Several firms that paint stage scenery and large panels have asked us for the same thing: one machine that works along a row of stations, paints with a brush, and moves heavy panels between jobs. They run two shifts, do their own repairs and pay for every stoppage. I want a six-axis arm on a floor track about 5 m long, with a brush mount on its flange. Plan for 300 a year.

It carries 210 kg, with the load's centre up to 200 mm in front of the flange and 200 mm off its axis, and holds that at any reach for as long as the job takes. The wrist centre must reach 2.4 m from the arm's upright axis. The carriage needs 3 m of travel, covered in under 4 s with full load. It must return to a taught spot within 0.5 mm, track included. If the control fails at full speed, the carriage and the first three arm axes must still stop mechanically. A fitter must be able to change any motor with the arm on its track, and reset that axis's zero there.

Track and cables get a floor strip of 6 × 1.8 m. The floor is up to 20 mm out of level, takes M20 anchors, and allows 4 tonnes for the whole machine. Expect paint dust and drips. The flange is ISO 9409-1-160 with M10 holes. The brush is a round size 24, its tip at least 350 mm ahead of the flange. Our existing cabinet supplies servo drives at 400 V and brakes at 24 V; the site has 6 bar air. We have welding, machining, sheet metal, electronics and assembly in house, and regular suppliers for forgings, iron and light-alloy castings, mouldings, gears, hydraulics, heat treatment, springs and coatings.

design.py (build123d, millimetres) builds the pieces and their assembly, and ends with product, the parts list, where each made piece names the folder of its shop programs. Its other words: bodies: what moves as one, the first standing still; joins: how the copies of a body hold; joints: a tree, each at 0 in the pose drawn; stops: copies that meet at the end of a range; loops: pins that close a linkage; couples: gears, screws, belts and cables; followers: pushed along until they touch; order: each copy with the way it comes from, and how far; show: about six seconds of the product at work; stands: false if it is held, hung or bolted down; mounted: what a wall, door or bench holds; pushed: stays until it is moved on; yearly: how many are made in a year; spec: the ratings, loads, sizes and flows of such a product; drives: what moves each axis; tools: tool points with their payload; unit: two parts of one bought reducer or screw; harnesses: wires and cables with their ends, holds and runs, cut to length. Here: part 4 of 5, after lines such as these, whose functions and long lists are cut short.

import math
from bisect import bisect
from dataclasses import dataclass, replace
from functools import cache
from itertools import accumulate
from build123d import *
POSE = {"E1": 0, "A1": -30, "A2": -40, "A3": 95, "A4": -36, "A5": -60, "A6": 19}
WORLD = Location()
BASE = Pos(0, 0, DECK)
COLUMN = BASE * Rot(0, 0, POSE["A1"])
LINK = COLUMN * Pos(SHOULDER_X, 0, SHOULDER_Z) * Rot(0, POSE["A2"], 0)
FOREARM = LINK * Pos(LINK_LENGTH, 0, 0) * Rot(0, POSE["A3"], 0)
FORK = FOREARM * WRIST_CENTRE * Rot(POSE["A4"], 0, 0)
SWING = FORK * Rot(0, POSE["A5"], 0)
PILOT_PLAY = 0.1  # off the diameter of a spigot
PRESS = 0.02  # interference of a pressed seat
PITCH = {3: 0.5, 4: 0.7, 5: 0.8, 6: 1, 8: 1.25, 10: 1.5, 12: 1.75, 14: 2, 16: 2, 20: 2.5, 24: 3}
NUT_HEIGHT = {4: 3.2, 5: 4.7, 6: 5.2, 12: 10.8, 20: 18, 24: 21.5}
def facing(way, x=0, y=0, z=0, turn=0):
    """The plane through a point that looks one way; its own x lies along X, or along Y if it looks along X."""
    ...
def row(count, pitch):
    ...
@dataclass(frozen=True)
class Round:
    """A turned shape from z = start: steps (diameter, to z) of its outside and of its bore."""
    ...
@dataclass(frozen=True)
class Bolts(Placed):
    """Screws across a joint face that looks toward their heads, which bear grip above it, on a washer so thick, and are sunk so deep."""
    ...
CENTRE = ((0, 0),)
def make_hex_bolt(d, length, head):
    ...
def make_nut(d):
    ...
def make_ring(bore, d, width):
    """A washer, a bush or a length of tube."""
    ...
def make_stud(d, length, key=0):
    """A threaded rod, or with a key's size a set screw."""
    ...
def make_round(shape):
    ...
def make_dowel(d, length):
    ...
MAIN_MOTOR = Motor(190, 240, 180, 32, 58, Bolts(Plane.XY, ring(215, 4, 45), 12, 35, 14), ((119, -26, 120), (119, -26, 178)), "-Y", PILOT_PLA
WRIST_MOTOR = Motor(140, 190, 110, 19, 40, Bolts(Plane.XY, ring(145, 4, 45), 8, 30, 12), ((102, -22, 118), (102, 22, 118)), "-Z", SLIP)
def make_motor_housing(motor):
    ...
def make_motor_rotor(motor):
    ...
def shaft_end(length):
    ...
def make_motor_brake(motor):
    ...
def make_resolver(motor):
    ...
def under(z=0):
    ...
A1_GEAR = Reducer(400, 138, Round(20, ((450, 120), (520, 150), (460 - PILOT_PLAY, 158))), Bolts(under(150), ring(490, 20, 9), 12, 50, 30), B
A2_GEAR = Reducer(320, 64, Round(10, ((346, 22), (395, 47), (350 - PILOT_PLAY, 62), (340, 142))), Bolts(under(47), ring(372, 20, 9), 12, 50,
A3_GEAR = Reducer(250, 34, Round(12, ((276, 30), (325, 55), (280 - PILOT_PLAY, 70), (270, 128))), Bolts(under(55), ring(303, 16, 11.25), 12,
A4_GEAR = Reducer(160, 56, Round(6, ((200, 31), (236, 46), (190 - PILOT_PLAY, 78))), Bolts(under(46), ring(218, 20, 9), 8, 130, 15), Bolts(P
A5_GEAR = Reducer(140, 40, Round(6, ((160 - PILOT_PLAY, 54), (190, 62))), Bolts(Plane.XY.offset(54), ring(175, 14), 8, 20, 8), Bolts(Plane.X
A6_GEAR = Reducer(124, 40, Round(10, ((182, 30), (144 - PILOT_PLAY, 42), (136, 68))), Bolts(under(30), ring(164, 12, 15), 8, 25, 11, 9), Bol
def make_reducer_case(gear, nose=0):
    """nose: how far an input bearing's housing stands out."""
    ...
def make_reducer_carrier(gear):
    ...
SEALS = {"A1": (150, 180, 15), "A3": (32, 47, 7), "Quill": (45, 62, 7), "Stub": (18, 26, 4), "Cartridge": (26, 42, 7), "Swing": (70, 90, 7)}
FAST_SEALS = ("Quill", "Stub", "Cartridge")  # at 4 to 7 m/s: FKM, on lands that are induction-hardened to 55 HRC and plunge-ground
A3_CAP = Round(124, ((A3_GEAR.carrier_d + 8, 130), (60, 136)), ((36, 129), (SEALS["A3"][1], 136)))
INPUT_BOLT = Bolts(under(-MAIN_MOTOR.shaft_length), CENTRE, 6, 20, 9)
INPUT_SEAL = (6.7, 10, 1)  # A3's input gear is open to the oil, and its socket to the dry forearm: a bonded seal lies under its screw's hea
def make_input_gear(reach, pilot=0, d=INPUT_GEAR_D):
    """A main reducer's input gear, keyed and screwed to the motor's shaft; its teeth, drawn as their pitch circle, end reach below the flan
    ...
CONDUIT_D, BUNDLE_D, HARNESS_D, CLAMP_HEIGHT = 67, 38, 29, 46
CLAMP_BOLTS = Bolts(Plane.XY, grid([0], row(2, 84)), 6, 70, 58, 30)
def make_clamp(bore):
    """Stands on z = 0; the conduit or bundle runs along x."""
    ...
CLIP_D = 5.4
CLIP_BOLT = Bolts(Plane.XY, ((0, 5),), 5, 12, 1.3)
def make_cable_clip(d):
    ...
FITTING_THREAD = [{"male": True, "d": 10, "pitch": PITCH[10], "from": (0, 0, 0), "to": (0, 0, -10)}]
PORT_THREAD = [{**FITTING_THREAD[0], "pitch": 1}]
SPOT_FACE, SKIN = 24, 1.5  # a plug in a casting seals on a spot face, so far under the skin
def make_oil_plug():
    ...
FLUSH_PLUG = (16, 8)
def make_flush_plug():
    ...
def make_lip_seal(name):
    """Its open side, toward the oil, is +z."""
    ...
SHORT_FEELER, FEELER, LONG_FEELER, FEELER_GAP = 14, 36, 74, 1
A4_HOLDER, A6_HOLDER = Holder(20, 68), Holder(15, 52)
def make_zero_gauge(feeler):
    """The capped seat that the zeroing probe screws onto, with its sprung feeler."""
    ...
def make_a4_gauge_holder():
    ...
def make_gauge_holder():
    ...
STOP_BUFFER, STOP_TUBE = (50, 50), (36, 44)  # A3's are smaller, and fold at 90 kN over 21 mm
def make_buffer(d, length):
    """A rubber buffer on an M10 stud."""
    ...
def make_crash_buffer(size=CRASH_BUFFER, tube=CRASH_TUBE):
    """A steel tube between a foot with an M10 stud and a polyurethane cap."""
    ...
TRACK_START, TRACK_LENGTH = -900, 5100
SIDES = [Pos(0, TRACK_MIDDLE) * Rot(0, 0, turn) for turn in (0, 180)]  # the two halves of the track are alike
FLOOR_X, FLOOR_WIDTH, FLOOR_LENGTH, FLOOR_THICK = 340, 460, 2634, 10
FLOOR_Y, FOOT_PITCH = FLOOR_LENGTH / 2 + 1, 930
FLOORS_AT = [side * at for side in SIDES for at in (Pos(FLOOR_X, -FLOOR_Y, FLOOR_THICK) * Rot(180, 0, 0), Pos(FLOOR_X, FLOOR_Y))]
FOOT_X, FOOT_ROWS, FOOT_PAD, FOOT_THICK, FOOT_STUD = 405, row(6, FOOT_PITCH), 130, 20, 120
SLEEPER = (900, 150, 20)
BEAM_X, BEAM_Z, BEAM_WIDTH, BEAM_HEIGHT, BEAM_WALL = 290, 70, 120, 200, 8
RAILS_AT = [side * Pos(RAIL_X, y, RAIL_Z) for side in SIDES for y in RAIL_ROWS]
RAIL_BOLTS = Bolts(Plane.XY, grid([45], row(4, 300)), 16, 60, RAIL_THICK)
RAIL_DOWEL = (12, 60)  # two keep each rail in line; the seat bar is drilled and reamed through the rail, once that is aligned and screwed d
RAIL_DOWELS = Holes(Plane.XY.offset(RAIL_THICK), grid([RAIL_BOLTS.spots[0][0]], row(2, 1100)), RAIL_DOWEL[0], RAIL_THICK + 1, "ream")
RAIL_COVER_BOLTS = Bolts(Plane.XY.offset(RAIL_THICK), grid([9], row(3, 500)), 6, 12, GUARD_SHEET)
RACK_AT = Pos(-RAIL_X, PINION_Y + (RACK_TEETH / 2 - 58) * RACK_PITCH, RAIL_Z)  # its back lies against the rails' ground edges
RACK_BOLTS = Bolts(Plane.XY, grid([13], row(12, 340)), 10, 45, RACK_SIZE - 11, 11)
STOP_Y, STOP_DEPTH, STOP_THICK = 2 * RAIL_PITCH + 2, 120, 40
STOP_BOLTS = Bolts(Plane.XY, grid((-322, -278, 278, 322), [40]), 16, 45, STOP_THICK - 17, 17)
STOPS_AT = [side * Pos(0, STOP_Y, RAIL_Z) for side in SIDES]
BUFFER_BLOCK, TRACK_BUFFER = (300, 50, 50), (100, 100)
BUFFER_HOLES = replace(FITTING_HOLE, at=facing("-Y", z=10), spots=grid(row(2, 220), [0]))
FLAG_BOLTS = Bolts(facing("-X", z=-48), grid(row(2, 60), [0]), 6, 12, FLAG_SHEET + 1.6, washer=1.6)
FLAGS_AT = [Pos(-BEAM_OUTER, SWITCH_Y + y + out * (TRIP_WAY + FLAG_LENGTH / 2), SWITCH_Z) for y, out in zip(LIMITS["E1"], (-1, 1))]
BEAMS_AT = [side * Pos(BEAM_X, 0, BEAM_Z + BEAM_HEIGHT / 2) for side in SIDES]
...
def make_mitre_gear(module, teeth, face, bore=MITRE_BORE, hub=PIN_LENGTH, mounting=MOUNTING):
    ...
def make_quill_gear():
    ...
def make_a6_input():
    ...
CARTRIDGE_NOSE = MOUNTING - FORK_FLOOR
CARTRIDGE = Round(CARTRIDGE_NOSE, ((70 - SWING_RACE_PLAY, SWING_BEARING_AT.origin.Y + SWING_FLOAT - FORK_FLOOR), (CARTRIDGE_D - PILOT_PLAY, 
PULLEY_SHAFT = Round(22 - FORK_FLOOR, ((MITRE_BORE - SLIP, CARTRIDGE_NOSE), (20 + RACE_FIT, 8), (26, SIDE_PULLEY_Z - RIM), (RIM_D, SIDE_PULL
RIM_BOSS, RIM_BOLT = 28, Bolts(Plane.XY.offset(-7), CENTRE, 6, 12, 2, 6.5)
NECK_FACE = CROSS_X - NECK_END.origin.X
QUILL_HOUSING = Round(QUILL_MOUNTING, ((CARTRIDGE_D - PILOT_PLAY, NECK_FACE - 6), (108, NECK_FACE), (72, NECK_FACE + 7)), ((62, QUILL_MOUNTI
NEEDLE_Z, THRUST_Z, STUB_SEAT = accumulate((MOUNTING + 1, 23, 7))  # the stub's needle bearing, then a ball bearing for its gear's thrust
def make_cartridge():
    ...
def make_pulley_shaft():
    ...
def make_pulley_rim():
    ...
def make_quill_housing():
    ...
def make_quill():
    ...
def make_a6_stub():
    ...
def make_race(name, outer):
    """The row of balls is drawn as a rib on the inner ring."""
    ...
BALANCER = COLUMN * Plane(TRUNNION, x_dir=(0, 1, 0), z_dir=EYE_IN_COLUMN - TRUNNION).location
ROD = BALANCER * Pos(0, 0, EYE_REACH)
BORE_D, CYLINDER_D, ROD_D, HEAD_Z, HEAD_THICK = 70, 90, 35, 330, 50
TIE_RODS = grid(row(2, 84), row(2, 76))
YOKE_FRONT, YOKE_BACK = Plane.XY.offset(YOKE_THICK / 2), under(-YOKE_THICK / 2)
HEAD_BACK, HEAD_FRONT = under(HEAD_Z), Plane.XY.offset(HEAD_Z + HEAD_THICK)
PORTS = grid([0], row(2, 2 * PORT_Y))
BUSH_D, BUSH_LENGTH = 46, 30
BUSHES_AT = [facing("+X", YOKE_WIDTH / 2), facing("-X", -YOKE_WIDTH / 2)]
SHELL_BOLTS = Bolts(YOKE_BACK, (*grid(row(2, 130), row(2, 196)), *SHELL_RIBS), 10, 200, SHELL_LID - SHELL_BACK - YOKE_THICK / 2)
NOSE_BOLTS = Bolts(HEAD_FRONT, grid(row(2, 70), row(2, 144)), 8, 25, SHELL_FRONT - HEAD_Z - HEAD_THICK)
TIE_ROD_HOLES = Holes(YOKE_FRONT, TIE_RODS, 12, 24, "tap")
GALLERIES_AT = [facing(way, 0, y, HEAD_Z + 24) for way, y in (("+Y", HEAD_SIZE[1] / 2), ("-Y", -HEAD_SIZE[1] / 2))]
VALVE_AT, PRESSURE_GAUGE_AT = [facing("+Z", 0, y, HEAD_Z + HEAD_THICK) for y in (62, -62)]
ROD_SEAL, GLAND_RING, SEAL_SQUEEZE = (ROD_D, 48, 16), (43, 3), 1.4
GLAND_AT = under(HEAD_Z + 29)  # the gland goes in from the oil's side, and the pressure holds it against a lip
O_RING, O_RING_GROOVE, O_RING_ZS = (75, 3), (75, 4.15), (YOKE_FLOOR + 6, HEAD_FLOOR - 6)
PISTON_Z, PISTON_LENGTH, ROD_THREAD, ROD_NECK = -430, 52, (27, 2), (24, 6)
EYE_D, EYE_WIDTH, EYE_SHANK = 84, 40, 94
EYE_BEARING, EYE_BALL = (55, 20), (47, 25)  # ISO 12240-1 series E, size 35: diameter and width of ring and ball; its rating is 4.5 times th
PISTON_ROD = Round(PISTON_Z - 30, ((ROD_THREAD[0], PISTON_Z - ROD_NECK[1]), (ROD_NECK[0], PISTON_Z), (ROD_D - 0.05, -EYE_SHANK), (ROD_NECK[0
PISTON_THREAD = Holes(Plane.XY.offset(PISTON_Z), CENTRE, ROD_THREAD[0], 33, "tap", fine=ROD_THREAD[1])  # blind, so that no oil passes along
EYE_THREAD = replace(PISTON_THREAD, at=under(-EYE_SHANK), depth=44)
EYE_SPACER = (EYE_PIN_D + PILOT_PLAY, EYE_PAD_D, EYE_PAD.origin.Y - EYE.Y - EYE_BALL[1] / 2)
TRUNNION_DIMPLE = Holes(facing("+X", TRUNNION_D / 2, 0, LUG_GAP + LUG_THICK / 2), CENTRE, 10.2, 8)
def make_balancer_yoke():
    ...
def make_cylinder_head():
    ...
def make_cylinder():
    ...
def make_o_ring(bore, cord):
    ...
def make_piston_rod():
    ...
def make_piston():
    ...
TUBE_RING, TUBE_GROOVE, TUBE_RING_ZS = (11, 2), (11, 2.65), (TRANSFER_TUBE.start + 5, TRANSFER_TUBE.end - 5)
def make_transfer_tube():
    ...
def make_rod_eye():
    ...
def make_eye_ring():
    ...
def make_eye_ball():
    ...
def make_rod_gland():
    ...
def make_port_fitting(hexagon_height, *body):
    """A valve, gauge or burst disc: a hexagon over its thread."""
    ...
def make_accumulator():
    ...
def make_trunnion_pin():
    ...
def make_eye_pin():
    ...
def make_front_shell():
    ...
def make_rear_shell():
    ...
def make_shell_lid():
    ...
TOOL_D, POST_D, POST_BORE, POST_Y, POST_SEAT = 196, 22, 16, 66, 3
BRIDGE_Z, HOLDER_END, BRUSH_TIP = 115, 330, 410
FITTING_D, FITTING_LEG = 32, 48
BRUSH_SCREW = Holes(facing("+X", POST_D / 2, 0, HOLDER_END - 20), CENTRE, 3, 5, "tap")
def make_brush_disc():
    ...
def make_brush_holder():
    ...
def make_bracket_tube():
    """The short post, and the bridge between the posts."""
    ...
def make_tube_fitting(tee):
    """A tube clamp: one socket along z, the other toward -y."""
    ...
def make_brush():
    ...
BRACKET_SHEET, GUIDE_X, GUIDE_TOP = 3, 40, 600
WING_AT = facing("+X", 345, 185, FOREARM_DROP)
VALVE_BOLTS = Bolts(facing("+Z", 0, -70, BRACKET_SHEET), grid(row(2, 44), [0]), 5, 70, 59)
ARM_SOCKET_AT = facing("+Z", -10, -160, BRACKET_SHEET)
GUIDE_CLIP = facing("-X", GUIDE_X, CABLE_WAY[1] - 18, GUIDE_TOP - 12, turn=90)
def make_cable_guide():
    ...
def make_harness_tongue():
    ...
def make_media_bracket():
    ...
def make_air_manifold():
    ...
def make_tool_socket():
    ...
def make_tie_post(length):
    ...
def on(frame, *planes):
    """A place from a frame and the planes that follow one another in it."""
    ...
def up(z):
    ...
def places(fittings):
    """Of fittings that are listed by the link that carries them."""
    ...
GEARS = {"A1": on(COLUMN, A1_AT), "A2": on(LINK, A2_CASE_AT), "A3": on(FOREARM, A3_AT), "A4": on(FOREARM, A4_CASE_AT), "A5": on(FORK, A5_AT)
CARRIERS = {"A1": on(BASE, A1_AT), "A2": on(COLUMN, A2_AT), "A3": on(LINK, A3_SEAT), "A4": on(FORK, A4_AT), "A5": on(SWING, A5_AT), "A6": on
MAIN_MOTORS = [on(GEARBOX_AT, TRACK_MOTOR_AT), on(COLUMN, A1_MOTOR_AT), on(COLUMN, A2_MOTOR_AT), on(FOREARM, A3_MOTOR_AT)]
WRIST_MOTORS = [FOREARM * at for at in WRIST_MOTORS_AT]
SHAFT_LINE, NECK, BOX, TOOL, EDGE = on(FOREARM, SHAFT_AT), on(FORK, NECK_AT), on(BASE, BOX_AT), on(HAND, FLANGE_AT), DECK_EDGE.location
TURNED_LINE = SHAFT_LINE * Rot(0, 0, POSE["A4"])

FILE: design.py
CARTRIDGES, COVERS = [on(FORK, at) for at in CARTRIDGES_AT], [on(FORK, at) for at in COVERS_AT]
CLAMPS = [on(COLUMN, HOOD_CLAMP), *[on(COLUMN, at) for at in COLUMN_CLAMPS], *[on(LINK, at) for at in LINK_CLAMPS], on(FOREARM, FOREARM_CLAMP)]
HOUSING, WING = on(FOREARM, HOUSING_AT), on(FOREARM, WING_AT)
FEET = [side * Pos(FOOT_X, y) for side in SIDES for y in FOOT_ROWS]
TRUNNION_PINS = [COLUMN * Plane(TRUNNION + (0, side * YOKE_WIDTH / 2, 0), x_dir=(0, 0, 1), z_dir=(0, side, 0)).location for side in (1, -1)]
LINKS = {"carriage": BASE, "column": COLUMN, "link arm": LINK, "forearm": FOREARM, "fork": FORK, "swing body": SWING}
OIL_PLUGS = {"column": [A1_FILLER, *A2_PLUGS], "link arm": LINK_PLUGS}
FLUSH_PLUGS = {"forearm": [HOUSING_PLUG.moved(HOUSING_AT).at], "fork": [COVER_PLUG.moved(COVERS_AT[1]).at, *FORK_PLUGS], "swing body": SWING_PLUGS}
CRASH_BUFFERS, ARM_BUFFERS = {"carriage": LEVER_SEATS, "column": A2_STOP.seats()}, {"forearm": A3_STOP.seats()}
HOLDERS = [on(FOREARM, A4_HOLDER_AT), on(SWING, A6_HOLDER_AT)]
GAUGES = {"column": [A1_GAUGE], "forearm": [A3_GAUGE, on(WORLD, A4_HOLDER_AT, A4_HOLDER.gauge)]}
LONG_GAUGES = {"link arm": [A2_GAUGE], "fork": [on(WORLD, COVERS_AT[0], A5_GAUGE)]}
A6_GAUGE = on(HOLDERS[1], A6_HOLDER.gauge)
HOLE_PLUGS = [on(frame, holes.at) * Pos(x, y, -deep) for frame, holes, deep in zip((FOREARM, FOREARM, FORK, FORK, LINK, LINK), (*FOREARM_VENTS[1:], *FORK_VENTS, *LINK_VENTS), (15, 26, 14, 14, 12, 12)) for x, y in holes.spots]
STRAPS, PLATES, IDLERS = [BASE * at * up(SKIRT_SHEET) for at in STRAPS_AT], [FOREARM * at for at in PLATES_AT], [on(FORK, at) for at in IDLERS_AT]
POCKETS = [on(COLUMN, at) for at in FLANK_PADS[:2]]
PULLEY_BOLT = Bolts(Plane.XY, CENTRE, 6, 16, 2)
PULLEY_ENDS = [SHAFT_LINE * Pos(0, MOTOR_PITCH, HUB_END), SHAFT_LINE * Pos(0, -MOTOR_PITCH, HUB_END), GEARS["A5"] * up(A5_INPUT_END + 1)]
HALF_TOOTH = (180 / LARGE_MITRE[1], 180 / SMALL_MITRE[1], 180 / SMALL_MITRE[1] + POSE["A5"])
MITRES = [*[at * up(-FORK_FLOOR) * Rot(0, 0, turn) for at, turn in zip(CARTRIDGES, HALF_TOOTH)], NECK, on(SWING, facing("+X"))]
RIMS = [at * up(PULLEY_SHAFT.end) for at in CARTRIDGES]
CHAIN_ENDS = [CHAIN_FIXED, CHAIN_MOVING]
CABLE_CLAMPS = [on(at, CHAIN_CLAMP) for at in CHAIN_ENDS]
CLIPS, HARNESS_CLIPS = [on(BASE, at) for at in DECK_CLIPS], [on(COLUMN, GUIDE_CLIP), on(BASE, TONGUE_CLIP)]
TIE_POSTS = [on(FOREARM, TIE_POST_AT), on(GEARBOX_AT, SHELF_POST)]

if __name__ == "__main__":
    assembly = Compound(children=[
        *[at * make_floor_plate() for at in FLOORS_AT],  # Floor plate
        *[at * up(FLOOR_THICK) * make_foot_pad() for at in FEET],  # Foot pad
        *[at * up(FLOOR_THICK + FOOT_STUD) * make_stud(20, FOOT_STUD) for at in FEET],  # Levelling stud
        *[at * up(z) * make_nut(20) for z in (BEAM_Z - SLEEPER[2] - NUT_HEIGHT[20], BEAM_Z) for at in FEET],  # Levelling nut
        *[at * make_beam_tube() for at in BEAMS_AT],  # Beam tube
        *[SIDES[0] * Pos(0, y, BEAM_Z + BEAM_HEIGHT / 2) * Rot(0, 0, 90) * make_cross_tube() for y in row(5, FOOT_PITCH)],  # Cross tube
        *[SIDES[0] * Pos(0, y, BEAM_Z - SLEEPER[2]) * make_sleeper() for y in FOOT_ROWS],  # Sleeper
        *[on(side, facing("-Y", 0, -TRACK_LENGTH / 2, BEAM_Z - 20)) * make_end_plate() for side in SIDES],  # End plate
        SIDES[0] * SEAT_AT * make_seat_bar(),  # Seat bar-1
        SIDES[1] * SEAT_AT * make_rack_seat_bar(),  # Rack seat bar-1
        *[at * make_limit_flag() for at in FLAGS_AT],  # Limit flag
        *FLAG_BOLTS.washers(*FLAGS_AT),  # Flag washer
        *FLAG_BOLTS.screws(*FLAGS_AT),  # Flag screw
        *[at * make_guide_rail() for at in RAILS_AT],  # Guide rail
        *RAIL_BOLTS.screws(*RAILS_AT),  # Rail screw
        *[on(at, RAIL_DOWELS.at) * Pos(x, y, -RAIL_DOWEL[1]) * make_dowel(*RAIL_DOWEL) for at in RAILS_AT for x, y in RAIL_DOWELS.spots],  # Rail dowel
        RACK_AT * make_rack(),  # Rack-1
        *RACK_BOLTS.screws(RACK_AT),  # Rack screw
        *[at * make_rail_cover() for at in RAILS_AT],  # Rail cover
        *RAIL_COVER_BOLTS.screws(*RAILS_AT),  # Rail cover screw
        *[at * make_end_stop() for at in STOPS_AT],  # End stop
        *[at * up(STOP_THICK) * make_buffer_block() for at in STOPS_AT],  # Buffer block
        *[on(at * up(STOP_THICK), BUFFER_HOLES.at) * Pos(x, y) * make_buffer(*TRACK_BUFFER) for at in STOPS_AT for x, y in BUFFER_HOLES.spots],  # Track buffer
        *STOP_BOLTS.screws(*STOPS_AT),  # End stop screw
        *[Pos(CHAIN_X, y + end, BEARER[2]) * make_trough_bearer() for y in TROUGHS_Y for end in TROUGH_HOLE_YS],  # Trough bearer
        CHAIN_FIXED * make_chain_anchor(),  # Chain anchor-1
        *[Pos(CHAIN_X, y, BEARER[2]) * make_chain_trough() for y in TROUGHS_Y],  # Chain trough
        *TROUGH_BOLTS.screws(*[Pos(CHAIN_X, y, BEARER[2]) for y in TROUGHS_Y]),  # Trough screw
        *[at * make_chain_link(False) for at in CHAIN_AT[1::2]],  # Inner chain link
        *[at * make_chain_link(True) for at in CHAIN_AT[2:-1:2]],  # Outer chain link
        *[CHAIN_AT[k] * make_chain_link(True, True) for k in (0, -1)],  # Energy chain end
        *CHAIN_BOLTS.screws(*CHAIN_ENDS),  # Chain screw
        *TRACK_EARTH.screws(CHAIN_FIXED),  # Track earth screw

        BASE * make_deck_plate(),  # Deck plate-1
        *[at * make_apron() for at in APRONS_AT],  # Apron
        *[at * make_cheek() for at in CHEEKS_AT],  # Cheek
        *[on(Rot(0, 0, turn), facing("+X", RIB_X, 0, DECK_UNDER)) * make_deck_rib() for turn in (0, 180)],  # Deck rib
        GEARBOX_AT * make_drive_shelf(),  # Drive shelf-1
        Pos(0, SHELF_END, SHELF_Z + 10) * make_striker(),  # Striker-1
        CHAIN_MOVING * Pos((CHEEK_X + CHEEK_THICK + ARM_END) / 2 - CHAIN_X, 0, -SADDLE_TUBE[1] - ARM_TUBE[1] / 2) * Rot(0, 0, 90) * make_chain_arm(),  # Chain arm-1
        CHAIN_MOVING * up(-SADDLE_TUBE[1] / 2) * Rot(0, 0, 90) * make_chain_saddle(),  # Chain saddle-1
        *[at * Rot(180 * (k % 2), 0, 0) * make_roller_block() for k, at in enumerate(BLOCKS_AT)],  # Roller block
        *BLOCK_BOLTS.screws(*BLOCKS_AT),  # Roller block screw
        *[on(at, APRON_DOWELS.at) * Pos(x, y, -BLOCK_DOWEL[1] / 2) * make_dowel(*BLOCK_DOWEL) for at in APRONS_AT for x, y in APRON_DOWELS.spots],  # Block dowel
        *[at * make_follower_stud() for at in ROLLERS_AT],  # Follower stud
        *[at * Pos(ROLLER_THROW, 0) * make_round(ROLLER_RING) for at in ROLLERS_AT],  # Follower roller
        *[at * up(ROLLER_GRIP) * make_nut(24) for at in ROLLERS_AT],  # Follower nut
        EDGE * make_side_guard(),  # Side guard-1
        *GUARD_BOLTS.screws(EDGE),  # Side guard screw
        EDGE * make_switch_bar(),  # Switch bar-1
        *BAR_BOLTS.screws(EDGE),  # Switch bar screw
        on(EDGE, SWITCH_BOLTS.at) * make_limit_switch(),  # Limit switch-1
        *SWITCH_BOLTS.screws(EDGE),  # Limit switch screw
        GEARBOX_AT * make_gearbox_case(),  # Track gearbox case-1
        GEARBOX_AT * make_gearbox_output(),  # Track gearbox output-1
        MAIN_MOTORS[0] * make_input_gear(130),  # Track gearbox input-1
        *GEARBOX_BOLTS.screws(GEARBOX_AT),  # Gearbox screw
        GEARBOX_AT * up(PINION_Z) * make_pinion(),  # Pinion-1
        on(GEARBOX_AT, under(PINION_Z)) * make_ring(13, 50, 4),  # Pinion washer-1
        *PINION_BOLT.screws(GEARBOX_AT),  # Pinion screw

        *[at * make_motor_housing(MAIN_MOTOR) for at in MAIN_MOTORS],  # Main motor stator
        *[at * make_motor_rotor(MAIN_MOTOR) for at in MAIN_MOTORS],  # Main motor rotor
        *[at * make_motor_brake(MAIN_MOTOR) for at in MAIN_MOTORS],  # Main motor brake
        *[at * make_resolver(MAIN_MOTOR) for at in MAIN_MOTORS],  # Main motor resolver
        *MAIN_MOTOR.bolts.screws(*MAIN_MOTORS),  # Main motor screw
        *INPUT_BOLT.screws(*MAIN_MOTORS[:3], MAIN_MOTORS[3] * up(-INPUT_SEAL[2])),  # Input gear screw
        *[at * make_motor_housing(WRIST_MOTOR) for at in WRIST_MOTORS],  # Wrist motor stator
        *[at * Rot(0, 0, turn) * make_motor_rotor(WRIST_MOTOR) for at, turn in zip(WRIST_MOTORS, (0, 0, -POSE["A4"]))],  # Wrist motor rotor
        *[at * make_motor_brake(WRIST_MOTOR) for at in WRIST_MOTORS],  # Wrist motor brake
        *[at * make_resolver(WRIST_MOTOR) for at in WRIST_MOTORS],  # Wrist motor resolver
        *WRIST_MOTOR.bolts.screws(*WRIST_MOTORS),  # Wrist motor screw

        BASE * make_base(),  # Base-1
        *[BASE * Pos(x, y, BASE_FOOT) * make_ring(25, 44, 4) for x, y in BASE_BOLTS],  # Base washer
        *[BASE * Pos(x, y, BASE_FOOT + 4) * make_hex_bolt(24, 70, 15) for x, y in BASE_BOLTS],  # Base bolt
        BASE * make_base_cover(),  # Base cover-1
        *[screw for bolts in SKIRT_BOLTS for screw in bolts.screws(BASE)],  # Base cover screw
        *[at * make_seam_strap() for at in STRAPS],  # Seam strap
        *STRAP_BOLTS.screws(*STRAPS),  # Strap screw
        *[nut for at in STRAPS for nut in STRAP_BOLTS.nuts(at, SKIRT_SHEET + 0.25)],  # Strap nut
        BASE * LEVER_ENDS[0] * make_stop_lever(),  # Stop lever-1
        on(BASE, LEVER_AT) * up(-LEVER_PIN[1] / 2) * make_lever_pin(),  # Lever pin-1
        *[on(BASE, LEVER_AT) * up(z - LEVER_SHIM[2] / 2) * make_ring(*LEVER_SHIM) for z in row(2, LEVER_SIZE + LEVER_SHIM[2] + 0.4)],  # Lever shim

        on(BASE, POST_AT) * make_notch_post(),  # Notch post-1
        on(BASE, A1_AT) * make_cable_liner(),  # Cable liner-1
        BASE * make_cable_pan(),  # Cable pan-1
        *PAN_BOLTS.screws(BASE),  # Cable pan screw
        on(BASE, A1_DRAIN) * make_drain_elbow(),  # Drain elbow-1
        on(BASE, DRAIN_VALVE_AT) * make_drain_valve(),  # Drain valve-1
        BASE * make_harness_tongue(),  # Harness tongue-1
        *TONGUE_BOLTS.screws(BOX),  # Tongue screw
        BOX * make_connector_box(),  # Connector box-1
        *BOX_BOLTS.screws(BOX),  # Box screw
        *EARTH_BOLT.screws(BOX),  # Earth screw
        on(BOX, BOARD_AT) * make_resolver_board(),  # Resolver board-1
        *BOARD_BOLTS.screws(BOX),  # Board screw
        BOX * make_connector_panel(),  # Connector panel-1
        BOX * make_board_lid(),  # Board lid-1
        *[*PANEL_BOLTS.screws(BOX), *LID_BOLTS.screws(BOX)],  # Lid screw
        on(BOX, POWER_AT) * make_power_socket(),  # Power socket-1
        *POWER_BOLTS.screws(on(BOX, POWER_AT)),  # Socket screw
        *POWER_BOLTS.nuts(on(BOX, POWER_AT), LID_SHEET),  # Power socket nut
        on(BOX, POWER_AT) * make_power_plug(),  # Power plug-1
        *[on(BOX, at) * make_bulkhead(ROUND_SOCKET_HOLE) for at in (DATA_AT, TRACK_AT, TOOL_AT)],  # Round socket
        *[on(BOX, at) * up(-LID_SHEET - 5) * make_bulkhead_nut(ROUND_SOCKET_HOLE) for at in (DATA_AT, TRACK_AT, TOOL_AT)],  # Socket nut
        on(BOX, AIR_AT) * make_bulkhead(AIR_HOLE),  # Air coupling-1
        on(BOX, AIR_AT) * up(-LID_SHEET - 5) * make_bulkhead_nut(AIR_HOLE),  # Air coupling nut-1

        GEARS["A1"] * make_reducer_case(A1_GEAR),  # A1 reducer case-1
        CARRIERS["A1"] * make_reducer_carrier(A1_GEAR),  # A1 reducer carrier-1
        MAIN_MOTORS[1] * make_input_gear(113),  # A1 reducer input-1
        *replace(A1_GEAR.case_bolts, spots=A1_GEAR.case_bolts.spots[3:-3]).screws(GEARS["A1"]),  # A1 case screw
        COLUMN * up(STOP_LUG_Z) * make_stop_lug(),  # Stop lug-1
        *STOP_LUG_BOLTS.screws(GEARS["A1"]),  # Stop lug screw
        COLUMN * up(A1_SEAL_AT.origin.Z + SEALS["A1"][2]) * Rot(180, 0, 0) * make_lip_seal("A1"),  # A1 seal-1
        *A1_GEAR.carrier_bolts.screws(CARRIERS["A1"]),  # A1 carrier screw
        COLUMN * make_column(),  # Column-1
        *POCKET_BOLT.washers(*POCKETS),  # Pocket washer
        *POCKET_BOLT.screws(*POCKETS),  # Pocket screw
        COLUMN * Pos(*CABLE_WAY, DISC_Z[1]) * make_cable_bush(),  # Cable bush-1
        COLUMN * make_cable_guide(),  # Cable guide-1
        *GUIDE_BOLTS.screws(COLUMN),  # Cable guide screw
        COLUMN * make_cable_hood(),  # Cable hood-1
        *HOOD_BOLTS.screws(COLUMN),  # Hood screw
        COLUMN * make_hood_cheek(),  # Hood cheek-1
        COLUMN * make_top_bracket(),  # Top bracket-1
        *TOP_BOLTS.screws(COLUMN),  # Top bracket screw

        GEARS["A2"] * make_reducer_case(A2_GEAR, 150),  # A2 reducer case-1
        CARRIERS["A2"] * make_reducer_carrier(A2_GEAR),  # A2 reducer carrier-1
        MAIN_MOTORS[2] * make_input_gear(120, 184),  # A2 reducer input-1
        *A2_GEAR.case_bolts.screws(GEARS["A2"]),  # A2 case screw
        *A2_GEAR.carrier_bolts.screws(CARRIERS["A2"]),  # A2 carrier screw
        LINK * make_link_arm(),  # Link arm-1
        on(LINK, LINK_WINDOWS[0][0]) * make_window_plug(),  # Window plug-1

        BALANCER * make_balancer_yoke(),  # Balancer yoke-1
        *[on(BALANCER, at) * up(-BUSH_LENGTH) * make_ring(TRUNNION_D, BUSH_D + 2 * PRESS, BUSH_LENGTH + LUG_GAP - LUG_PAD[1] - BUSH_PLAY) for at in BUSHES_AT],  # Trunnion bush
        BALANCER * make_cylinder(),  # Cylinder-1
        *[BALANCER * up(z) * make_o_ring(*O_RING) for z in O_RING_ZS],  # Cylinder seal
        *[BALANCER * Pos(x, y) * make_transfer_tube() for x, y in PORTS],  # Transfer tube
        *[BALANCER * Pos(x, y, z) * make_o_ring(*TUBE_RING) for x, y in PORTS for z in TUBE_RING_ZS],  # Tube seal
        BALANCER * make_cylinder_head(),  # Cylinder head-1
        on(BALANCER, GLAND_AT) * make_rod_gland(),  # Rod gland-1
        on(BALANCER, GLAND_AT) * up(-ROD_SEAL[2] / 2) * make_o_ring(*GLAND_RING),  # Gland seal-1
        on(BALANCER, VALVE_AT) * make_port_fitting(18, (16, 24), (20, 40)),  # Filling valve-1
        on(BALANCER, PRESSURE_GAUGE_AT) * make_port_fitting(18, (14, 19), (40, 40)),  # Pressure gauge-1
        on(BALANCER, GALLERIES_AT[0]) * make_oil_plug(),  # Gallery plug-1
        on(BALANCER, GALLERIES_AT[1]) * make_port_fitting(12, (14, 20)),  # Burst disc-1
        *[on(BALANCER, HEAD_FRONT) * Pos(x, y, 14) * make_stud(12, 384) for x, y in TIE_RODS],  # Tie rod
        *[on(BALANCER, HEAD_FRONT) * Pos(x, y) * make_nut(12) for x, y in TIE_RODS],  # Tie rod nut
        *[on(BALANCER, YOKE_BACK) * Pos(x, y) * make_accumulator() for x, y in PORTS],  # Accumulator
        BALANCER * make_front_shell(),  # Front shell-1
        *NOSE_BOLTS.screws(BALANCER),  # Front shell screw
        BALANCER * make_rear_shell(),  # Rear shell-1
        BALANCER * make_shell_lid(),  # Shell lid-1
        *SHELL_BOLTS.screws(BALANCER),  # Shell lid screw
        ROD * make_piston_rod(),  # Piston rod-1
        ROD * make_piston(),  # Piston-1
        ROD * up(PISTON_Z - 26) * make_ring(60, BORE_D + SEAL_SQUEEZE, 12),  # Piston seal-1
        ROD * make_rod_eye(),  # Rod eye-1
        on(ROD, facing("+X")) * make_eye_ring(),  # Eye bearing outer-1
        on(ROD, facing("+X")) * make_eye_ball(),  # Eye bearing inner-1
        on(ROD, facing("+X")) * up(EYE_BALL[1] / 2) * make_ring(*EYE_SPACER),  # Eye spacer-1
        *[at * make_trunnion_pin() for at in TRUNNION_PINS],  # Trunnion pin
        *[on(at, TRUNNION_DIMPLE.at) * up(42) * make_stud(10, 50, 5) for at in TRUNNION_PINS],  # Trunnion set screw
        on(LINK, EYE_HOLE.at) * make_eye_pin(),  # Eye pin-1
        *EYE_BOLT.screws(LINK),  # Eye pin screw

        GEARS["A3"] * make_reducer_case(A3_GEAR),  # A3 reducer case-1
        CARRIERS["A3"] * make_reducer_carrier(A3_GEAR),  # A3 reducer carrier-1
        MAIN_MOTORS[3] * make_input_gear(210, d=30),  # A3 reducer input-1
        on(MAIN_MOTORS[3], INPUT_BOLT.at) * up(INPUT_BOLT.grip) * make_ring(*INPUT_SEAL),  # Input gear seal-1
        on(GEARS["A3"], under(A3_CAP.end)) * make_lip_seal("A3"),  # A3 seal-1
        CARRIERS["A3"] * up(-A3_GEAR.carrier_bolts.grip) * make_clamp_ring(),  # Clamp ring-1
        *A3_GEAR.case_bolts.screws(GEARS["A3"]),  # A3 case screw
        *A3_GEAR.carrier_bolts.screws(CARRIERS["A3"]),  # A3 carrier screw
        FOREARM * make_forearm(),  # Forearm-1
        PLATES[2] * make_motor_plate(),  # Motor plate-1
        *[PLATES[2] * Pos(x, y, -PLATE_DOWELS.depth) * make_dowel(*PLATE_DOWEL) for x, y in PLATE_DOWELS.spots],  # Motor plate dowel
        *[at * make_motor_slide() for at in PLATES[:2]],  # Motor slide
        *[PLATES[2] * Rot(0, 0, turn) * make_dust_strip() for turn in (180, 0)],  # Dust strip
        *PLATE_BOLTS.washers(*PLATES),  # Motor plate washer
        *PLATE_BOLTS.screws(*PLATES),  # Motor plate screw
        *[on(FOREARM, BULKHEAD_AT) * up(z) * make_race("61910", True) for z in (-24, -12)],  # A4 pulley bearing outer
        *[on(FOREARM, BULKHEAD_AT) * up(z) * make_race("61910", False) for z in (-24, -12)],  # A4 pulley bearing inner
        *[on(FOREARM, BULKHEAD_AT) * Pos(x, y) * make_ring(4.3, 12, KEEPER_BOLTS.grip) for x, y in KEEPER_BOLTS.spots],  # Keeper washer
        *KEEPER_BOLTS.screws(FOREARM),  # Keeper screw
        SHAFT_LINE * make_a4_pulley(),  # A4 pulley-1
        *[SHAFT_LINE * up(x) * make_race("61807", True) for x in (A4_BELT_X, A5_BELT_X)],  # A5 pulley bearing outer
        *[SHAFT_LINE * up(x) * make_race("61807", False) for x in (A4_BELT_X, A5_BELT_X)],  # A5 pulley bearing inner
        TURNED_LINE * make_a5_pulley(),  # A5 pulley-1
        TURNED_LINE * make_a6_coupling(),  # A6 coupling-1
        SHAFT_LINE * Pos(0, MOTOR_PITCH) * make_a4_motor_pulley(),  # A4 motor pulley-1
        SHAFT_LINE * Pos(0, -MOTOR_PITCH) * make_a5_motor_pulley(),  # A5 motor pulley-1
        *[SHAFT_LINE * up(x + 1) * Rot(0, 0, turn) * make_belt(MOTOR_PITCH) for x, turn in ((A4_BELT_X, 90), (A5_BELT_X, -90))],  # Motor belt
        SHAFT_LINE * make_a4_shaft(),  # A4 shaft-1
        TURNED_LINE * make_a5_shaft(),  # A5 shaft-1
        TURNED_LINE * make_a6_shaft(),  # A6 shaft-1
        SHAFT_LINE * up(STEADY_Z) * make_steady_bush("A4", "A5"),  # A4 steady bush-1
        SHAFT_LINE * up(STEADY_Z) * make_steady_bush("A5", "A6"),  # A5 steady bush-1

        HOUSING * make_wrist_housing(),  # Wrist housing-1
        on(HOUSING, CAP_BOLT.at) * make_ring(10.5, 70, CAP_BOLT.grip),  # Housing cap-1
        *CAP_BOLT.screws(HOUSING),  # Housing cap screw
        GEARS["A4"] * make_reducer_case(A4_GEAR),  # A4 reducer case-1
        CARRIERS["A4"] * make_reducer_carrier(A4_GEAR),  # A4 reducer carrier-1
        GEARS["A4"] * make_a4_input(),  # A4 reducer input-1
        *A4_GEAR.case_bolts.screws(GEARS["A4"]),  # A4 case screw
        *A4_GEAR.carrier_bolts.screws(CARRIERS["A4"]),  # A4 carrier screw
        on(FORK, NECK_END) * make_fork_flange(),  # Fork flange-1
        *FORK_BOLTS.screws(on(FORK, NECK_END)),  # Fork screw
        FORK * make_wrist_fork(),  # Wrist fork-1
        NECK * make_quill_housing(),  # Quill housing-1
        *QUILL_BOLTS.screws(on(FORK, NECK_END)),  # Quill housing screw
        on(NECK, under(QUILL_HOUSING.end)) * make_lip_seal("Quill"),  # Quill seal-1
        on(NECK, under(STUB_SEAT + 6)) * make_lip_seal("Stub"),  # Stub seal-1
        *[NECK * up(z) * make_race("61908", True) for z in (QUILL_MOUNTING, NECK_FACE - 12)],  # Quill bearing outer
        *[NECK * up(z) * make_race("61908", False) for z in (QUILL_MOUNTING, NECK_FACE - 12)],  # Quill bearing inner
        NECK * make_quill(),  # Quill-1
        NECK * make_quill_gear(),  # Quill mitre gear-1
        on(NECK, QUILL_SCREW.at) * up(-1) * make_stud(8, 10, 4),  # Quill set screw-1
        NECK * up(MOUNTING) * make_ring(MITRE_BORE + PILOT_PLAY, 21, NEEDLE_Z - MOUNTING),  # Stub shim-1
        NECK * up(NEEDLE_Z) * make_race("NA6902", True),  # Stub bearing outer-1
        NECK * up(NEEDLE_Z) * make_race("NA6902", False),  # Stub bearing inner-1
        NECK * up(THRUST_Z) * make_race("61902", True),  # Stub thrust bearing outer-1
        NECK * up(THRUST_Z) * make_race("61902", False),  # Stub thrust bearing inner-1
        NECK * make_a6_stub(),  # A6 stub-1
        *[at * make_cartridge() for at in CARTRIDGES],  # Cartridge
        *CARTRIDGE_BOLTS.screws(*CARTRIDGES),  # Cartridge screw
        *[on(at, under(CARTRIDGE.end)) * make_lip_seal("Cartridge") for at in CARTRIDGES],  # Cartridge seal
        *[at * up(z) * make_race("6004", True) for at in CARTRIDGES for z in (CARTRIDGE_NOSE, -4)],  # Cartridge bearing outer
        *[at * up(z) * make_race("6004", False) for at in CARTRIDGES for z in (CARTRIDGE_NOSE, -4)],  # Cartridge bearing inner
        *[at * up(FORK_FLOOR) * make_pulley_shaft() for at in MITRES[:3]],  # Pulley shaft
        MITRES[0] * make_mitre_gear(*LARGE_MITRE),  # Large mitre gear-1
        *[at * make_mitre_gear(*SMALL_MITRE) for at in MITRES[1:]],  # Small mitre gear
        *[on(at, cross_pin(PIN_Z).at) * up(-PIN_LENGTH) * make_ring(3, PIN_D + 2 * PRESS, PIN_LENGTH) for at in MITRES],  # Spring pin
        *[on(FORK, Plane.XZ) * up(z) * make_wrist_belt() for z in (SIDE_BELT_Y + 1, -SIDE_BELT_Y - 1 - BELT_WIDTH)],  # Wrist belt
        *[at * make_idler_hub() for at in IDLERS],  # Idler hub
        *[at * make_idler_roller() for at in IDLERS],  # Idler roller
        *IDLER_BOLT.screws(*IDLERS),  # Idler screw
        *[at * make_pulley_rim() for at in RIMS],  # Pulley rim
        *RIM_BOLT.screws(*RIMS),  # Pulley rim screw
        GEARS["A5"] * make_reducer_case(A5_GEAR),  # A5 reducer case-1
        CARRIERS["A5"] * make_reducer_carrier(A5_GEAR),  # A5 reducer carrier-1
        GEARS["A5"] * make_a5_input(),  # A5 reducer input-1
        *A5_GEAR.case_bolts.screws(GEARS["A5"]),  # A5 case screw
        *A5_GEAR.carrier_bolts.screws(CARRIERS["A5"]),  # A5 carrier screw
        GEARS["A5"] * make_a5_input_pulley(),  # A5 input pulley-1
        *[at * make_ring(6.4, 25, 2) for at in PULLEY_ENDS],  # Pulley washer
        *PULLEY_BOLT.screws(*PULLEY_ENDS),  # Pulley screw
        COVERS[0] * make_gear_cover(),  # Gear cover-1
        COVERS[1] * make_belt_cover(),  # Belt cover-1
        *[screw for bolts, at in zip(COVER_BOLTS, COVERS) for screw in bolts.screws(at)],  # Wrist cover screw
        SWING * make_swing_body(),  # Swing body-1
        on(SWING, SWING_BEARING_AT, under(-16 - SWING_SEAL_GAP)) * make_lip_seal("Swing"),  # Swing seal-1
        on(SWING, SWING_BEARING_AT) * up(-16) * make_race("61914", True),  # Swing bearing outer-1
        on(FORK, SWING_BEARING_AT) * up(-16) * make_race("61914", False),  # Swing bearing inner-1
        GEARS["A6"] * make_reducer_case(A6_GEAR, 102),  # A6 reducer case-1
        CARRIERS["A6"] * make_reducer_carrier(A6_GEAR),  # A6 reducer carrier-1
        GEARS["A6"] * make_a6_input(),  # A6 reducer input-1
        *A6_GEAR.case_bolts.screws(GEARS["A6"]),  # A6 case screw
        *A6_GEAR.carrier_bolts.screws(CARRIERS["A6"]),  # A6 carrier screw
        TOOL * make_tool_flange(),  # Tool flange-1

        TOOL * Pos(*TOOL_PIN.spots[0], -10) * make_dowel(10, 20),  # Tool dowel-1
        TOOL * make_brush_disc(),  # Brush disc-1
        *TOOL_BOLTS.screws(TOOL),  # Tool screw
        TOOL * Pos(0, POST_Y) * make_brush_holder(),  # Brush holder-1
        TOOL * Pos(0, -POST_Y, POST_SEAT) * make_bracket_tube(),  # Bracket tube-1
        on(TOOL, facing("+Y", 0, FITTING_D / 2 - POST_Y, BRIDGE_Z)) * make_bracket_tube(),  # Bracket tube-2
        TOOL * Pos(0, POST_Y, BRIDGE_Z) * make_tube_fitting(True),  # Tee clamp-1
        TOOL * Pos(0, -POST_Y, BRIDGE_Z) * Rot(0, 0, 180) * make_tube_fitting(False),  # Elbow clamp-1
        TOOL * Pos(0, POST_Y, BRUSH_TIP) * make_brush(),  # Brush-1
        on(TOOL * Pos(0, POST_Y), BRUSH_SCREW.at) * up(1.9) * make_stud(3, 5, 1.5),  # Brush set screw-1

        *[at * make_oil_plug() for at in places(OIL_PLUGS)],  # Oil plug
        *[at * make_flush_plug() for at in places(FLUSH_PLUGS)],  # Flush plug
        *[at * make_round(Round(0, ((9 + 2 * PRESS, 10),))) for at in HOLE_PLUGS],  # Hole plug
        HOLDERS[0] * make_a4_gauge_holder(),  # A4 gauge holder-1
        *A4_HOLDER.bolts.screws(HOLDERS[0]),  # A4 gauge holder screw
        HOLDERS[1] * make_gauge_holder(),  # Gauge holder-1
        *A6_HOLDER.bolts.screws(HOLDERS[1]),  # Gauge holder screw
        E1_GAUGE.location * make_zero_gauge(TRACK_FEELER),  # Track zero gauge-1
        *[at * make_zero_gauge(FEELER) for at in places(GAUGES)],  # Zero gauge
        *[at * make_zero_gauge(LONG_FEELER) for at in places(LONG_GAUGES)],  # Long zero gauge
        A6_GAUGE * make_zero_gauge(SHORT_FEELER),  # Short zero gauge-1
        *[at * make_crash_buffer(STOP_BUFFER, STOP_TUBE) for at in places(ARM_BUFFERS)],  # Arm buffer
        *[at * make_crash_buffer() for at in places(CRASH_BUFFERS)],  # Crash buffer
        *[at * make_clamp(BUNDLE_D) for at in CABLE_CLAMPS],  # Cable clamp
        *CLAMP_BOLTS.screws(*CABLE_CLAMPS),  # Cable clamp screw
        *[at * make_cable_clip(CLIP_D) for at in CLIPS],  # Cable clip
        *[at * make_cable_clip(HARNESS_D) for at in HARNESS_CLIPS],  # Harness clip
        *CLIP_BOLT.screws(*CLIPS, *HARNESS_CLIPS),  # Clip screw
        *[nut for at in HARNESS_CLIPS for nut in CLIP_BOLT.nuts(at, BRACKET_SHEET)],  # Clip nut
        *[at * make_clamp(CONDUIT_D) for at in CLAMPS],  # Conduit clamp
        *CLAMP_BOLTS.screws(*CLAMPS),  # Conduit clamp screw
        *CLAMP_BOLTS.nuts(CLAMPS[0], 2 * HOOD_SHEET),  # Hood nut
        FOREARM * make_media_bracket(),  # Media bracket-1
        *MEDIA_BOLTS.screws(FOREARM),  # Media bracket screw
        on(WING, VALVE_BOLTS.at) * make_air_manifold(),  # Air manifold-1
        *VALVE_BOLTS.screws(WING),  # Manifold screw
        *VALVE_BOLTS.nuts(WING, BRACKET_SHEET),  # Manifold nut
        on(WING, ARM_SOCKET_AT) * make_tool_socket(),  # Tool socket-1
        on(WING, ARM_SOCKET_AT) * up(-BRACKET_SHEET - 5) * make_bulkhead_nut(ROUND_SOCKET_HOLE),  # Socket nut-4
        TIE_POSTS[0] * make_tie_post(60),  # Tie post-1
        TIE_POSTS[1] * make_tie_post(180),  # Long tie post-1
    ])


# ---------------------------------------------------------------- parts list
ORANGE, GREY, BLACK, ZINC, STEEL = "#d2571e paint", "#57524f paint", "#1e1f22 paint", "zinc steel", "steel"
S235, C45, IRON, A356, AL = "mild steel S235", "steel C45", "ductile iron", "aluminium A356", "aluminium 6061-T6"


def made(material, finish, *names):
    return {name: {"folder": name.lower().replace(" ", "_"), "material": material, "finish": finish} for name in names}


def bought(name, finish, grams, threads=(), material="steel"):
    return {"bought": name, "finish": finish, "material": material, "grams": grams, **({"threads": list(threads)} if threads else {})}


def thread(d, pitch, z0, z1, male=True):
    return [{"male": male, "d": d, "pitch": pitch, "from": (0, 0, z0), "to": (0, 0, z1)}]


def servo(kind, motor, name, grams):
    finishes = {"stator": BLACK, "rotor": STEEL, "brake": "blackened steel", "resolver": "copper"}
    return {f"{kind} motor {part}": bought(name, finish, mass, shaft_end(motor.shaft_length).threads() * (part == "rotor")) for (part, finish), mass in zip(finishes.items(), grams)}


RATIOS = {"E1": 13, "A1": 209, "A2": 236, "A3": 219, "A4": 179, "A5": 160, "A6": 100}
REDUCERS = {"A1": A1_GEAR, "A2": A2_GEAR, "A3": A3_GEAR, "A4": A4_GEAR, "A5": A5_GEAR, "A6": A6_GEAR}


def reducer(axis, rated, grams, kind="cycloidal"):
    gear, name = REDUCERS[axis], f"{kind} reducer {rated} N m, {RATIOS[axis]}:1, with main bearings and lip seals"
    threads = () if gear.through_bolted else gear.carrier_bolts.tapped().threads()
    return {f"{axis} reducer case": bought(name, ORANGE, grams[0]), f"{axis} reducer carrier": bought(name, STEEL, grams[1], threads), f"{axis} reducer input": bought(name, STEEL, grams[2], A5_INPUT_HOLE.threads() * (axis == "A5")),
            **screws({f"{axis} case screw": gear.case_bolts, f"{axis} carrier screw": gear.carrier_bolts})}


def screws(kinds, **more):
    return {name: {"bought": f"ISO4762 M{bolts.d}x{bolts.length}", **more} for name, bolts in kinds.items()}

def bearing(place, name, grams):
    return {f"{place} bearing outer": bought(name, STEEL, 0.6 * grams), f"{place} bearing inner": bought(name, STEEL, 0.4 * grams)}


GEARBOX, FOLLOWER = "angle gearbox 600 N m, 13:1", "eccentric cam follower, roller bearing 72 x 29 on a stud M24 x 1.5"
IDLER = "belt tensioner, toothed idler HTD 8M 24 x 22 on ball bearings and an eccentric hub"
CONNECTOR = "heavy-duty connector set, size 24B, 690 V 40 A, with locking levers"
# Screws of the reducers are class 12.9, other screws and the tie rods 10.9. All go in with thread locker, and flanges and lids with liquid gasket. Aluminium castings are T6
PIECES = {
    **made(S235, "#3a3532 paint", "Floor plate"),
    **made(S235, GREY, "Foot pad", "Beam tube", "Cross tube", "Sleeper", "End plate", "Seat bar", "Rack seat bar", "Limit flag", "Rail cover", "End stop", "Buffer block", "Trough bearer", "Chain anchor", "Chain trough", "Switch bar"),
    **made(S235, ORANGE, "Deck plate", "Apron", "Cheek", "Deck rib", "Drive shelf", "Striker", "Chain arm", "Chain saddle", "Roller block", "Side guard", "Gauge holder"),
    **made("wear steel 450 HB", "blackened steel", "Stop lever", "Stop lug", "Clamp ring"),
    **made("structural steel S355", "blackened steel", "Notch post"),
    **made(C45, STEEL, "Guide rail"),
    **made(C45, "blackened steel", "A4 pulley", "A5 pulley", "A6 coupling", "A4 motor pulley", "A5 motor pulley", "A5 input pulley", "A4 shaft", "A5 shaft", "A6 shaft", "Quill housing", "Quill", "A6 stub", "Cartridge", "Pulley shaft"),
    **made("structural steel S355", STEEL, "Cylinder", "Transfer tube", "Cylinder head"),
    **made("cast iron", STEEL, "Piston"),
    **made("alloy steel 42CrMo4", "blackened steel", "Trunnion pin", "Eye pin", "Lever pin", "Tool flange"),
    **made("alloy steel 42CrMo4", "chrome", "Piston rod"),
    **made("case-hardening steel 16MnCr5", STEEL, "Pinion"),
    **made(IRON, ORANGE, "Base", "Column", "Swing body"),
    **made(A356, ORANGE, "Link arm", "Forearm", "Wrist fork", "Gear cover", "Belt cover"),
    **made(A356, BLACK, "Connector box", "Front shell", "Rear shell"),
    **made(AL, ORANGE, "Motor plate", "Motor slide", "Wrist housing", "Fork flange"),
    **made(AL, BLACK, "Shell lid", "Board lid"),
    **made("aluminium 7075-T6", BLACK, "Balancer yoke"),
    **made(AL, "aluminium", "Connector panel", "Pulley rim", "Brush disc", "Brush holder", "Bracket tube"),
    **made("steel DC01", "#2c2e33 paint", "Base cover", "Seam strap"),
    **made("galvanised steel DX51D", ZINC, "Cable hood", "Cable guide", "Harness tongue", "Media bracket"),
    **made("FR4", "green", "Resolver board"),
    **made("acetal (POM)", "black plastic", "Cable liner", "Cable bush"),
    **made("steel DC01", BLACK, "Cable pan"),
    **made(C45, "blackened steel", "Rod eye"),
    **made(S235, ORANGE, "A4 gauge holder"),
    **made(S235, BLACK, "Top bracket"),
    **made("galvanised steel DX51D", ZINC, "Hood cheek"),
    **servo("Main", MAIN_MOTOR, "servo motor 400 V 5.5 kW 24 N m with 24 V brake and resolver", (15500, 7000, 2300, 200)),
    **servo("Wrist", WRIST_MOTOR, "servo motor 400 V 2.5 kW 9 N m with 24 V brake and resolver", (7200, 3000, 1100, 200)),
    **reducer("A1", 4900, (45000, 108000, 1200)), **reducer("A2", 5400, (24000, 66000, 1400)), **reducer("A3", 4900, (16000, 36000, 1800)),
    **reducer("A4", 1100, (7000, 8000, 1000)), **reducer("A5", 1100, (3500, 4500, 900), "size 50 strain wave"), **reducer("A6", 600, (3600, 3800, 800)),
    "Track gearbox case": bought(GEARBOX, BLACK, 34000, MAIN_MOTOR.bolts.moved(TRACK_MOTOR_AT).tapped().threads()),
    "Track gearbox output": bought(GEARBOX, STEEL, 10000, PINION_BOLT.tapped().threads()),
    "Track gearbox input": bought(GEARBOX, STEEL, 1300),
    "Rack": bought("hardened ground rack, module 4, 39 x 39, four lengths of 1005 pinned as a set", "blackened steel", 42000),  # drawn as one
    "Follower stud": bought(FOLLOWER, STEEL, 450, thread(24, 1.5, ROLLER_SHANK.outside[0][1], ROLLER_SHANK.end)),
    "Follower roller": bought(FOLLOWER, STEEL, 700),
    **dict.fromkeys(("Inner chain link", "Outer chain link", "Energy chain end"), bought("energy chain 250 x 82, bend radius 250", "black plastic", 380, material="PA6-GF30")),
    **bearing("A4 pulley", "ball bearing 61910-2RZ C3", 130), **bearing("A5 pulley", "ball bearing 61807-2RZ C3", 30), **bearing("Quill", "ball bearing 61908 C3", 110),
    **bearing("Stub", "needle bearing NA6902 C3", 60), **bearing("Stub thrust", "ball bearing 61902 C3", 16),
    **bearing("Swing", "ball bearing 61914-2RS C3", 340), **bearing("Cartridge", "ball bearing 6004 C3", 70),
    **{f"{place} seal": bought("lip seal DIN 3760 {} x {} x {}".format(*size) + ", FKM" * (place in FAST_SEALS), "black rubber", round(size[1] ** 2 / 200), material="rubber FKM" if place in FAST_SEALS else "rubber NBR")
       for place, size in SEALS.items()},
    "Idler hub": bought(IDLER, STEEL, 170), "Idler roller": bought(IDLER, STEEL, 150),
    "Dust strip": bought("self-adhesive cellular rubber strip 20 x 8", "black rubber", 5, material="rubber"),
    "Window plug": bought("tapered rubber plug 48", "black rubber", 20, material="rubber"), "Housing cap": bought("rubber washer 10.5 x 70 x 5", "black rubber", 22, material="rubber"),
    "Flag washer": {"bought": "ISO7089 M6"}, "Pocket washer": bought("washer DIN 6340 17 x 40 x 6", ZINC, 48), "Motor plate washer": {"bought": "ISO7089 M10"},
    "Quill mitre gear": bought("hardened bevel gear, module 2.5, 30 teeth, bore 40, hub stepped to 47", STEEL, 560, QUILL_SCREW.threads()),
    "Large mitre gear": bought("hardened bevel gear, module 2.5, 30 teeth, bore 15", STEEL, 390),
    "Small mitre gear": bought("hardened bevel gear, module 2, 24 teeth, bore 15", STEEL, 180),
    "A4 steady bush": bought("oiled sintered bush 25 x 32 x 20", "bronze", 42, material="sintered bronze"), "A5 steady bush": bought("PTFE-lined bush 15 x 17 x 20", STEEL, 7),
    "Stub shim": bought("shim ring DIN 988 15 x 21 x 1", STEEL, 1), "Keeper washer": bought("washer 4.3 x 12 x 1", ZINC, 1),
    "Input gear seal": bought("bonded seal washer 6.7 x 10 x 1, steel with an NBR lip", ZINC, 0.3),
    "Hole plug": bought("expanding sealing plug 9 x 10", ZINC, 4),
    "Spring pin": bought("spring pin ISO 8752 5 x 28", "blackened steel", 3),
    "Motor belt": bought("toothed belt HTD 544-8M-20", "black rubber", 65, material="rubber"),
    "Wrist belt": bought("toothed belt HTD 576-8M-20", "black rubber", 70, material="rubber"),
    "Pulley washer": bought("washer 6.4 x 25 x 2", ZINC, 7), "Pinion washer": bought("washer 13 x 50 x 4", ZINC, 57),
    "Accumulator": bought("hydraulic diaphragm accumulator 1 l, 250 bar, nitrogen at 76 bar, M18 x 1.5 with sealing ring", BLACK, 3500, thread(18, 1.5, 0, -14)),
    **bearing("Eye", "spherical plain bearing ISO 12240-1 GE 35 UK-2RS, PTFE fabric, sealed, C 210 kN", 230), "Eye spacer": bought("spacer ring 35 x 42 x 11.5", STEEL, 38),
    "Lever shim": bought("shim ring DIN 988 25 x 35 x 2", STEEL, 7),
    "Filling valve": bought("self-closing test coupling M10 x 1, 400 bar, with cap", ZINC, 60, PORT_THREAD), "Pressure gauge": bought("pressure gauge 40 mm, 250 bar, M10 x 1 at the back", "nickel", 90, PORT_THREAD),
    "Gallery plug": bought("sealing plug ISO 9974-4 M10 x 1, 400 bar", ZINC, 20, PORT_THREAD), "Burst disc": bought("screw-in burst disc M10 x 1, 210 bar", ZINC, 35, PORT_THREAD),
    "Rod gland": bought("rod guide bush with seal, wiper and O-ring groove 35 x 48 x 16", "bronze", 90, material="phosphor bronze"),
    "Cylinder seal": {"bought": "ORING 75x3"}, "Tube seal": {"bought": "ORING 11x2"}, "Gland seal": {"bought": "ORING 43x3"}, "Piston seal": bought("piston seal 70 x 60 x 12", "black rubber", 15, material="rubber NBR"),
    "Trunnion bush": bought("self-lubricating bronze bush 40 x 46", "bronze", 115, material="phosphor bronze"),
    "Track buffer": bought("cellular polyurethane crane buffer 100 x 100, 1.4 kJ, M10", "black rubber", 600, FITTING_THREAD, "rubber"),
    "Arm buffer": bought("crash buffer 50 x 50, folding steel tube with a polyurethane cap, 90 kN over 21 mm, 1.9 kJ, M10", ZINC, 245, FITTING_THREAD),
    "Crash buffer": bought("crash buffer 60 x 80, folding steel tube with a polyurethane cap, 100 kN over 42 mm, 4.2 kJ, M10", ZINC, 520, FITTING_THREAD),
    "Drain elbow": bought("swivel elbow M10 x 1 for hose 8 x 6", "nickel", 35, PORT_THREAD, "brass"), "Drain valve": bought("oil drain valve, taper thread M10 x 1, with cap and hose tail", "nickel", 50, PORT_THREAD, "brass"),
    "Oil plug": bought("magnetic sealing plug M10 x 1", ZINC, 20, PORT_THREAD), "Flush plug": bought("magnetic taper plug DIN 906 M16 x 1.5", ORANGE, 10, thread(FLUSH_PLUG[0], 1.5, -SKIN, -SKIN - FLUSH_PLUG[1])),
    **{name: bought(f"mastering cartridge M10 with cap, feeler {length}", ZINC, 75, FITTING_THREAD) for name, length in (("Short zero gauge", SHORT_FEELER), ("Zero gauge", FEELER), ("Long zero gauge", LONG_FEELER), ("Track zero gauge", TRACK_FEELER))},
    "Tie post": bought("stand-off M10 x 60", ZINC, 70, FITTING_THREAD), "Long tie post": bought("stand-off M10 x 180", ZINC, 175, FITTING_THREAD),
    "Conduit clamp": bought("two-piece conduit clamp, size 50", "black plastic", 150, material="PA6"),
    "Cable clamp": bought("two-piece cable clamp with a rubber insert, 38 mm", "black plastic", 220, material="PA6"),
    "Cable clip": bought("P-clip 5 mm", "black plastic", 1, material="PA6"), "Harness clip": bought(f"rubber-lined steel P-clip {HARNESS_D} mm", ZINC, 14),
    "Limit switch": bought("inductive limit switch 24 V, M12 plug", "black plastic", 220, replace(SWITCH_BOLTS, at=Plane.XY).tapped().threads(), "PBT-GF30"),
    "Power socket": bought(CONNECTOR, "aluminium", 420, material="aluminium"), "Power plug": bought(CONNECTOR, "aluminium", 560, material="aluminium"),
    "Round socket": bought("M23 panel socket", "nickel", 70, thread(20, 1.5, 0, -14), "brass"), "Tool socket": bought("capped tool socket, 12 pins", "aluminium", 380, thread(20, 1.5, 0, -14), "aluminium"),
    "Socket nut": bought("lock nut M20 x 1.5", "nickel", 11, thread(20, 1.5, 0, 5, False), "brass"),
    "Air coupling": bought("bulkhead air coupling M12 x 1", "brass", 45, thread(12, 1, 0, -14), "brass"), "Air coupling nut": bought("lock nut M12 x 1", "brass", 7, thread(12, 1, 0, 5, False), "brass"),
    "Air manifold": bought("air manifold with push-in fittings", "aluminium", 650, material="aluminium"),
    "Tee clamp": bought("tube clamp, tee, 22 mm", ZINC, 150), "Elbow clamp": bought("tube clamp, elbow, 22 mm", ZINC, 190),
    "Brush": bought("round paint brush, size 24", "beech", 30, material="beech"),
    "Levelling stud": {"bought": "ROD M20x120"}, "Levelling nut": {"bought": "ISO4032 M20"}, "Follower nut": {"bought": "ISO4032 M24x1.5"}, "Hood nut": {"bought": "ISO4032 M6"},
    "Power socket nut": {"bought": "ISO4032 M4"}, "Manifold nut": {"bought": "ISO4032 M5"}, "Clip nut": {"bought": "ISO4032 M5"}, "Strap nut": {"bought": "ISO4032 M5"},
    "Base bolt": {"bought": "ISO4017 M24x70"}, "Base washer": {"bought": "ISO7089 M24"}, "Tie rod": {"bought": "ROD M12x384"}, "Tie rod nut": {"bought": "ISO4032 M12"},
    "Trunnion set screw": {"bought": "ISO4026 M10x50"}, "Quill set screw": {"bought": "ISO4026 M8x10"}, "Brush set screw": {"bought": "ISO4026 M3x5"}, "Tool dowel": {"bought": "ISO2338 10x20"},
    "Block dowel": {"bought": "ISO2338 12x30"}, "Rail dowel": {"bought": "ISO2338 12x60"}, "Motor plate dowel": {"bought": "ISO2338 8x24"},
    **screws({"Rail screw": RAIL_BOLTS, "Rack screw": RACK_BOLTS, "Rail cover screw": RAIL_COVER_BOLTS, "End stop screw": STOP_BOLTS, "Trough screw": TROUGH_BOLTS, "Chain screw": CHAIN_BOLTS,
              "Roller block screw": BLOCK_BOLTS, "Side guard screw": GUARD_BOLTS, "Switch bar screw": BAR_BOLTS, "Limit switch screw": SWITCH_BOLTS, "Gearbox screw": GEARBOX_BOLTS, "Pinion screw": PINION_BOLT,
              "Main motor screw": MAIN_MOTOR.bolts, "Wrist motor screw": WRIST_MOTOR.bolts, "Base cover screw": SKIRT_BOLTS[0], "Box screw": BOX_BOLTS, "Earth screw": EARTH_BOLT, "Board screw": BOARD_BOLTS,
              "Lid screw": LID_BOLTS, "Socket screw": POWER_BOLTS, "Cable guide screw": GUIDE_BOLTS, "Hood screw": HOOD_BOLTS, "Front shell screw": NOSE_BOLTS, "Shell lid screw": SHELL_BOLTS,
              "Eye pin screw": EYE_BOLT, "Motor plate screw": PLATE_BOLTS, "Cartridge screw": CARTRIDGE_BOLTS, "Pulley screw": PULLEY_BOLT, "Tool screw": TOOL_BOLTS,
              "Conduit clamp screw": CLAMP_BOLTS, "Cable clamp screw": CLAMP_BOLTS, "Clip screw": CLIP_BOLT, "Media bracket screw": MEDIA_BOLTS, "Manifold screw": VALVE_BOLTS,
              "Input gear screw": INPUT_BOLT, "Track earth screw": TRACK_EARTH, "Pulley rim screw": RIM_BOLT, "Keeper screw": KEEPER_BOLTS, "Strap screw": STRAP_BOLTS, "Tongue screw": TONGUE_BOLTS,
              "Stop lug screw": STOP_LUG_BOLTS, "Quill housing screw": QUILL_BOLTS, "Idler screw": IDLER_BOLT, "Gauge holder screw": A6_HOLDER.bolts, "A4 gauge holder screw": A4_HOLDER.bolts,
              "Flag screw": FLAG_BOLTS, "Cable pan screw": PAN_BOLTS, "Top bracket screw": TOP_BOLTS}),
    **screws({"Fork screw": FORK_BOLTS, "Wrist cover screw": COVER_BOLTS[0], "Housing cap screw": CAP_BOLT}, finish=ORANGE), **screws({"Pocket screw": POCKET_BOLT}, finish=ZINC),
}
PIECES["Foot pad"]["threads"] = thread(20, PITCH[20], 0, FOOT_THICK, False)
PIECES["Balancer yoke"]["threads"] = TIE_ROD_HOLES.threads()
PIECES["Piston"]["threads"] = PISTON_THREAD.threads()
PIECES["Rod eye"]["threads"] = EYE_THREAD.threads()
PIECES["Piston rod"]["threads"] = thread(*ROD_THREAD, PISTON_ROD.start, PISTON_Z - ROD_NECK[1]) + thread(*ROD_THREAD, ROD_NECK[1] - EYE_SHANK, PISTON_ROD.end)

# ---------------------------------------------------------------- order of assembly; each step also says what its copies move with
BODIES, JOINS = {}, []


def copies(name, *numbers):
    """The names of copy 1, or of the copies in a range or list."""
    return [f"{name}-{k}" for n in numbers or [1] for k in (n if isinstance(n, range) else [n])]


def first(count, after=0):
    return range(after + 1, after + count + 1)


def spot(frame, *point):
    return tuple(round(v, 4) for v in (frame * Pos(*point)).position)


def way(frame, x=0, y=0, z=1):
    return tuple(round(v, 8) for v in ((frame * Pos(x, y, z)).position - frame.position).normalized())
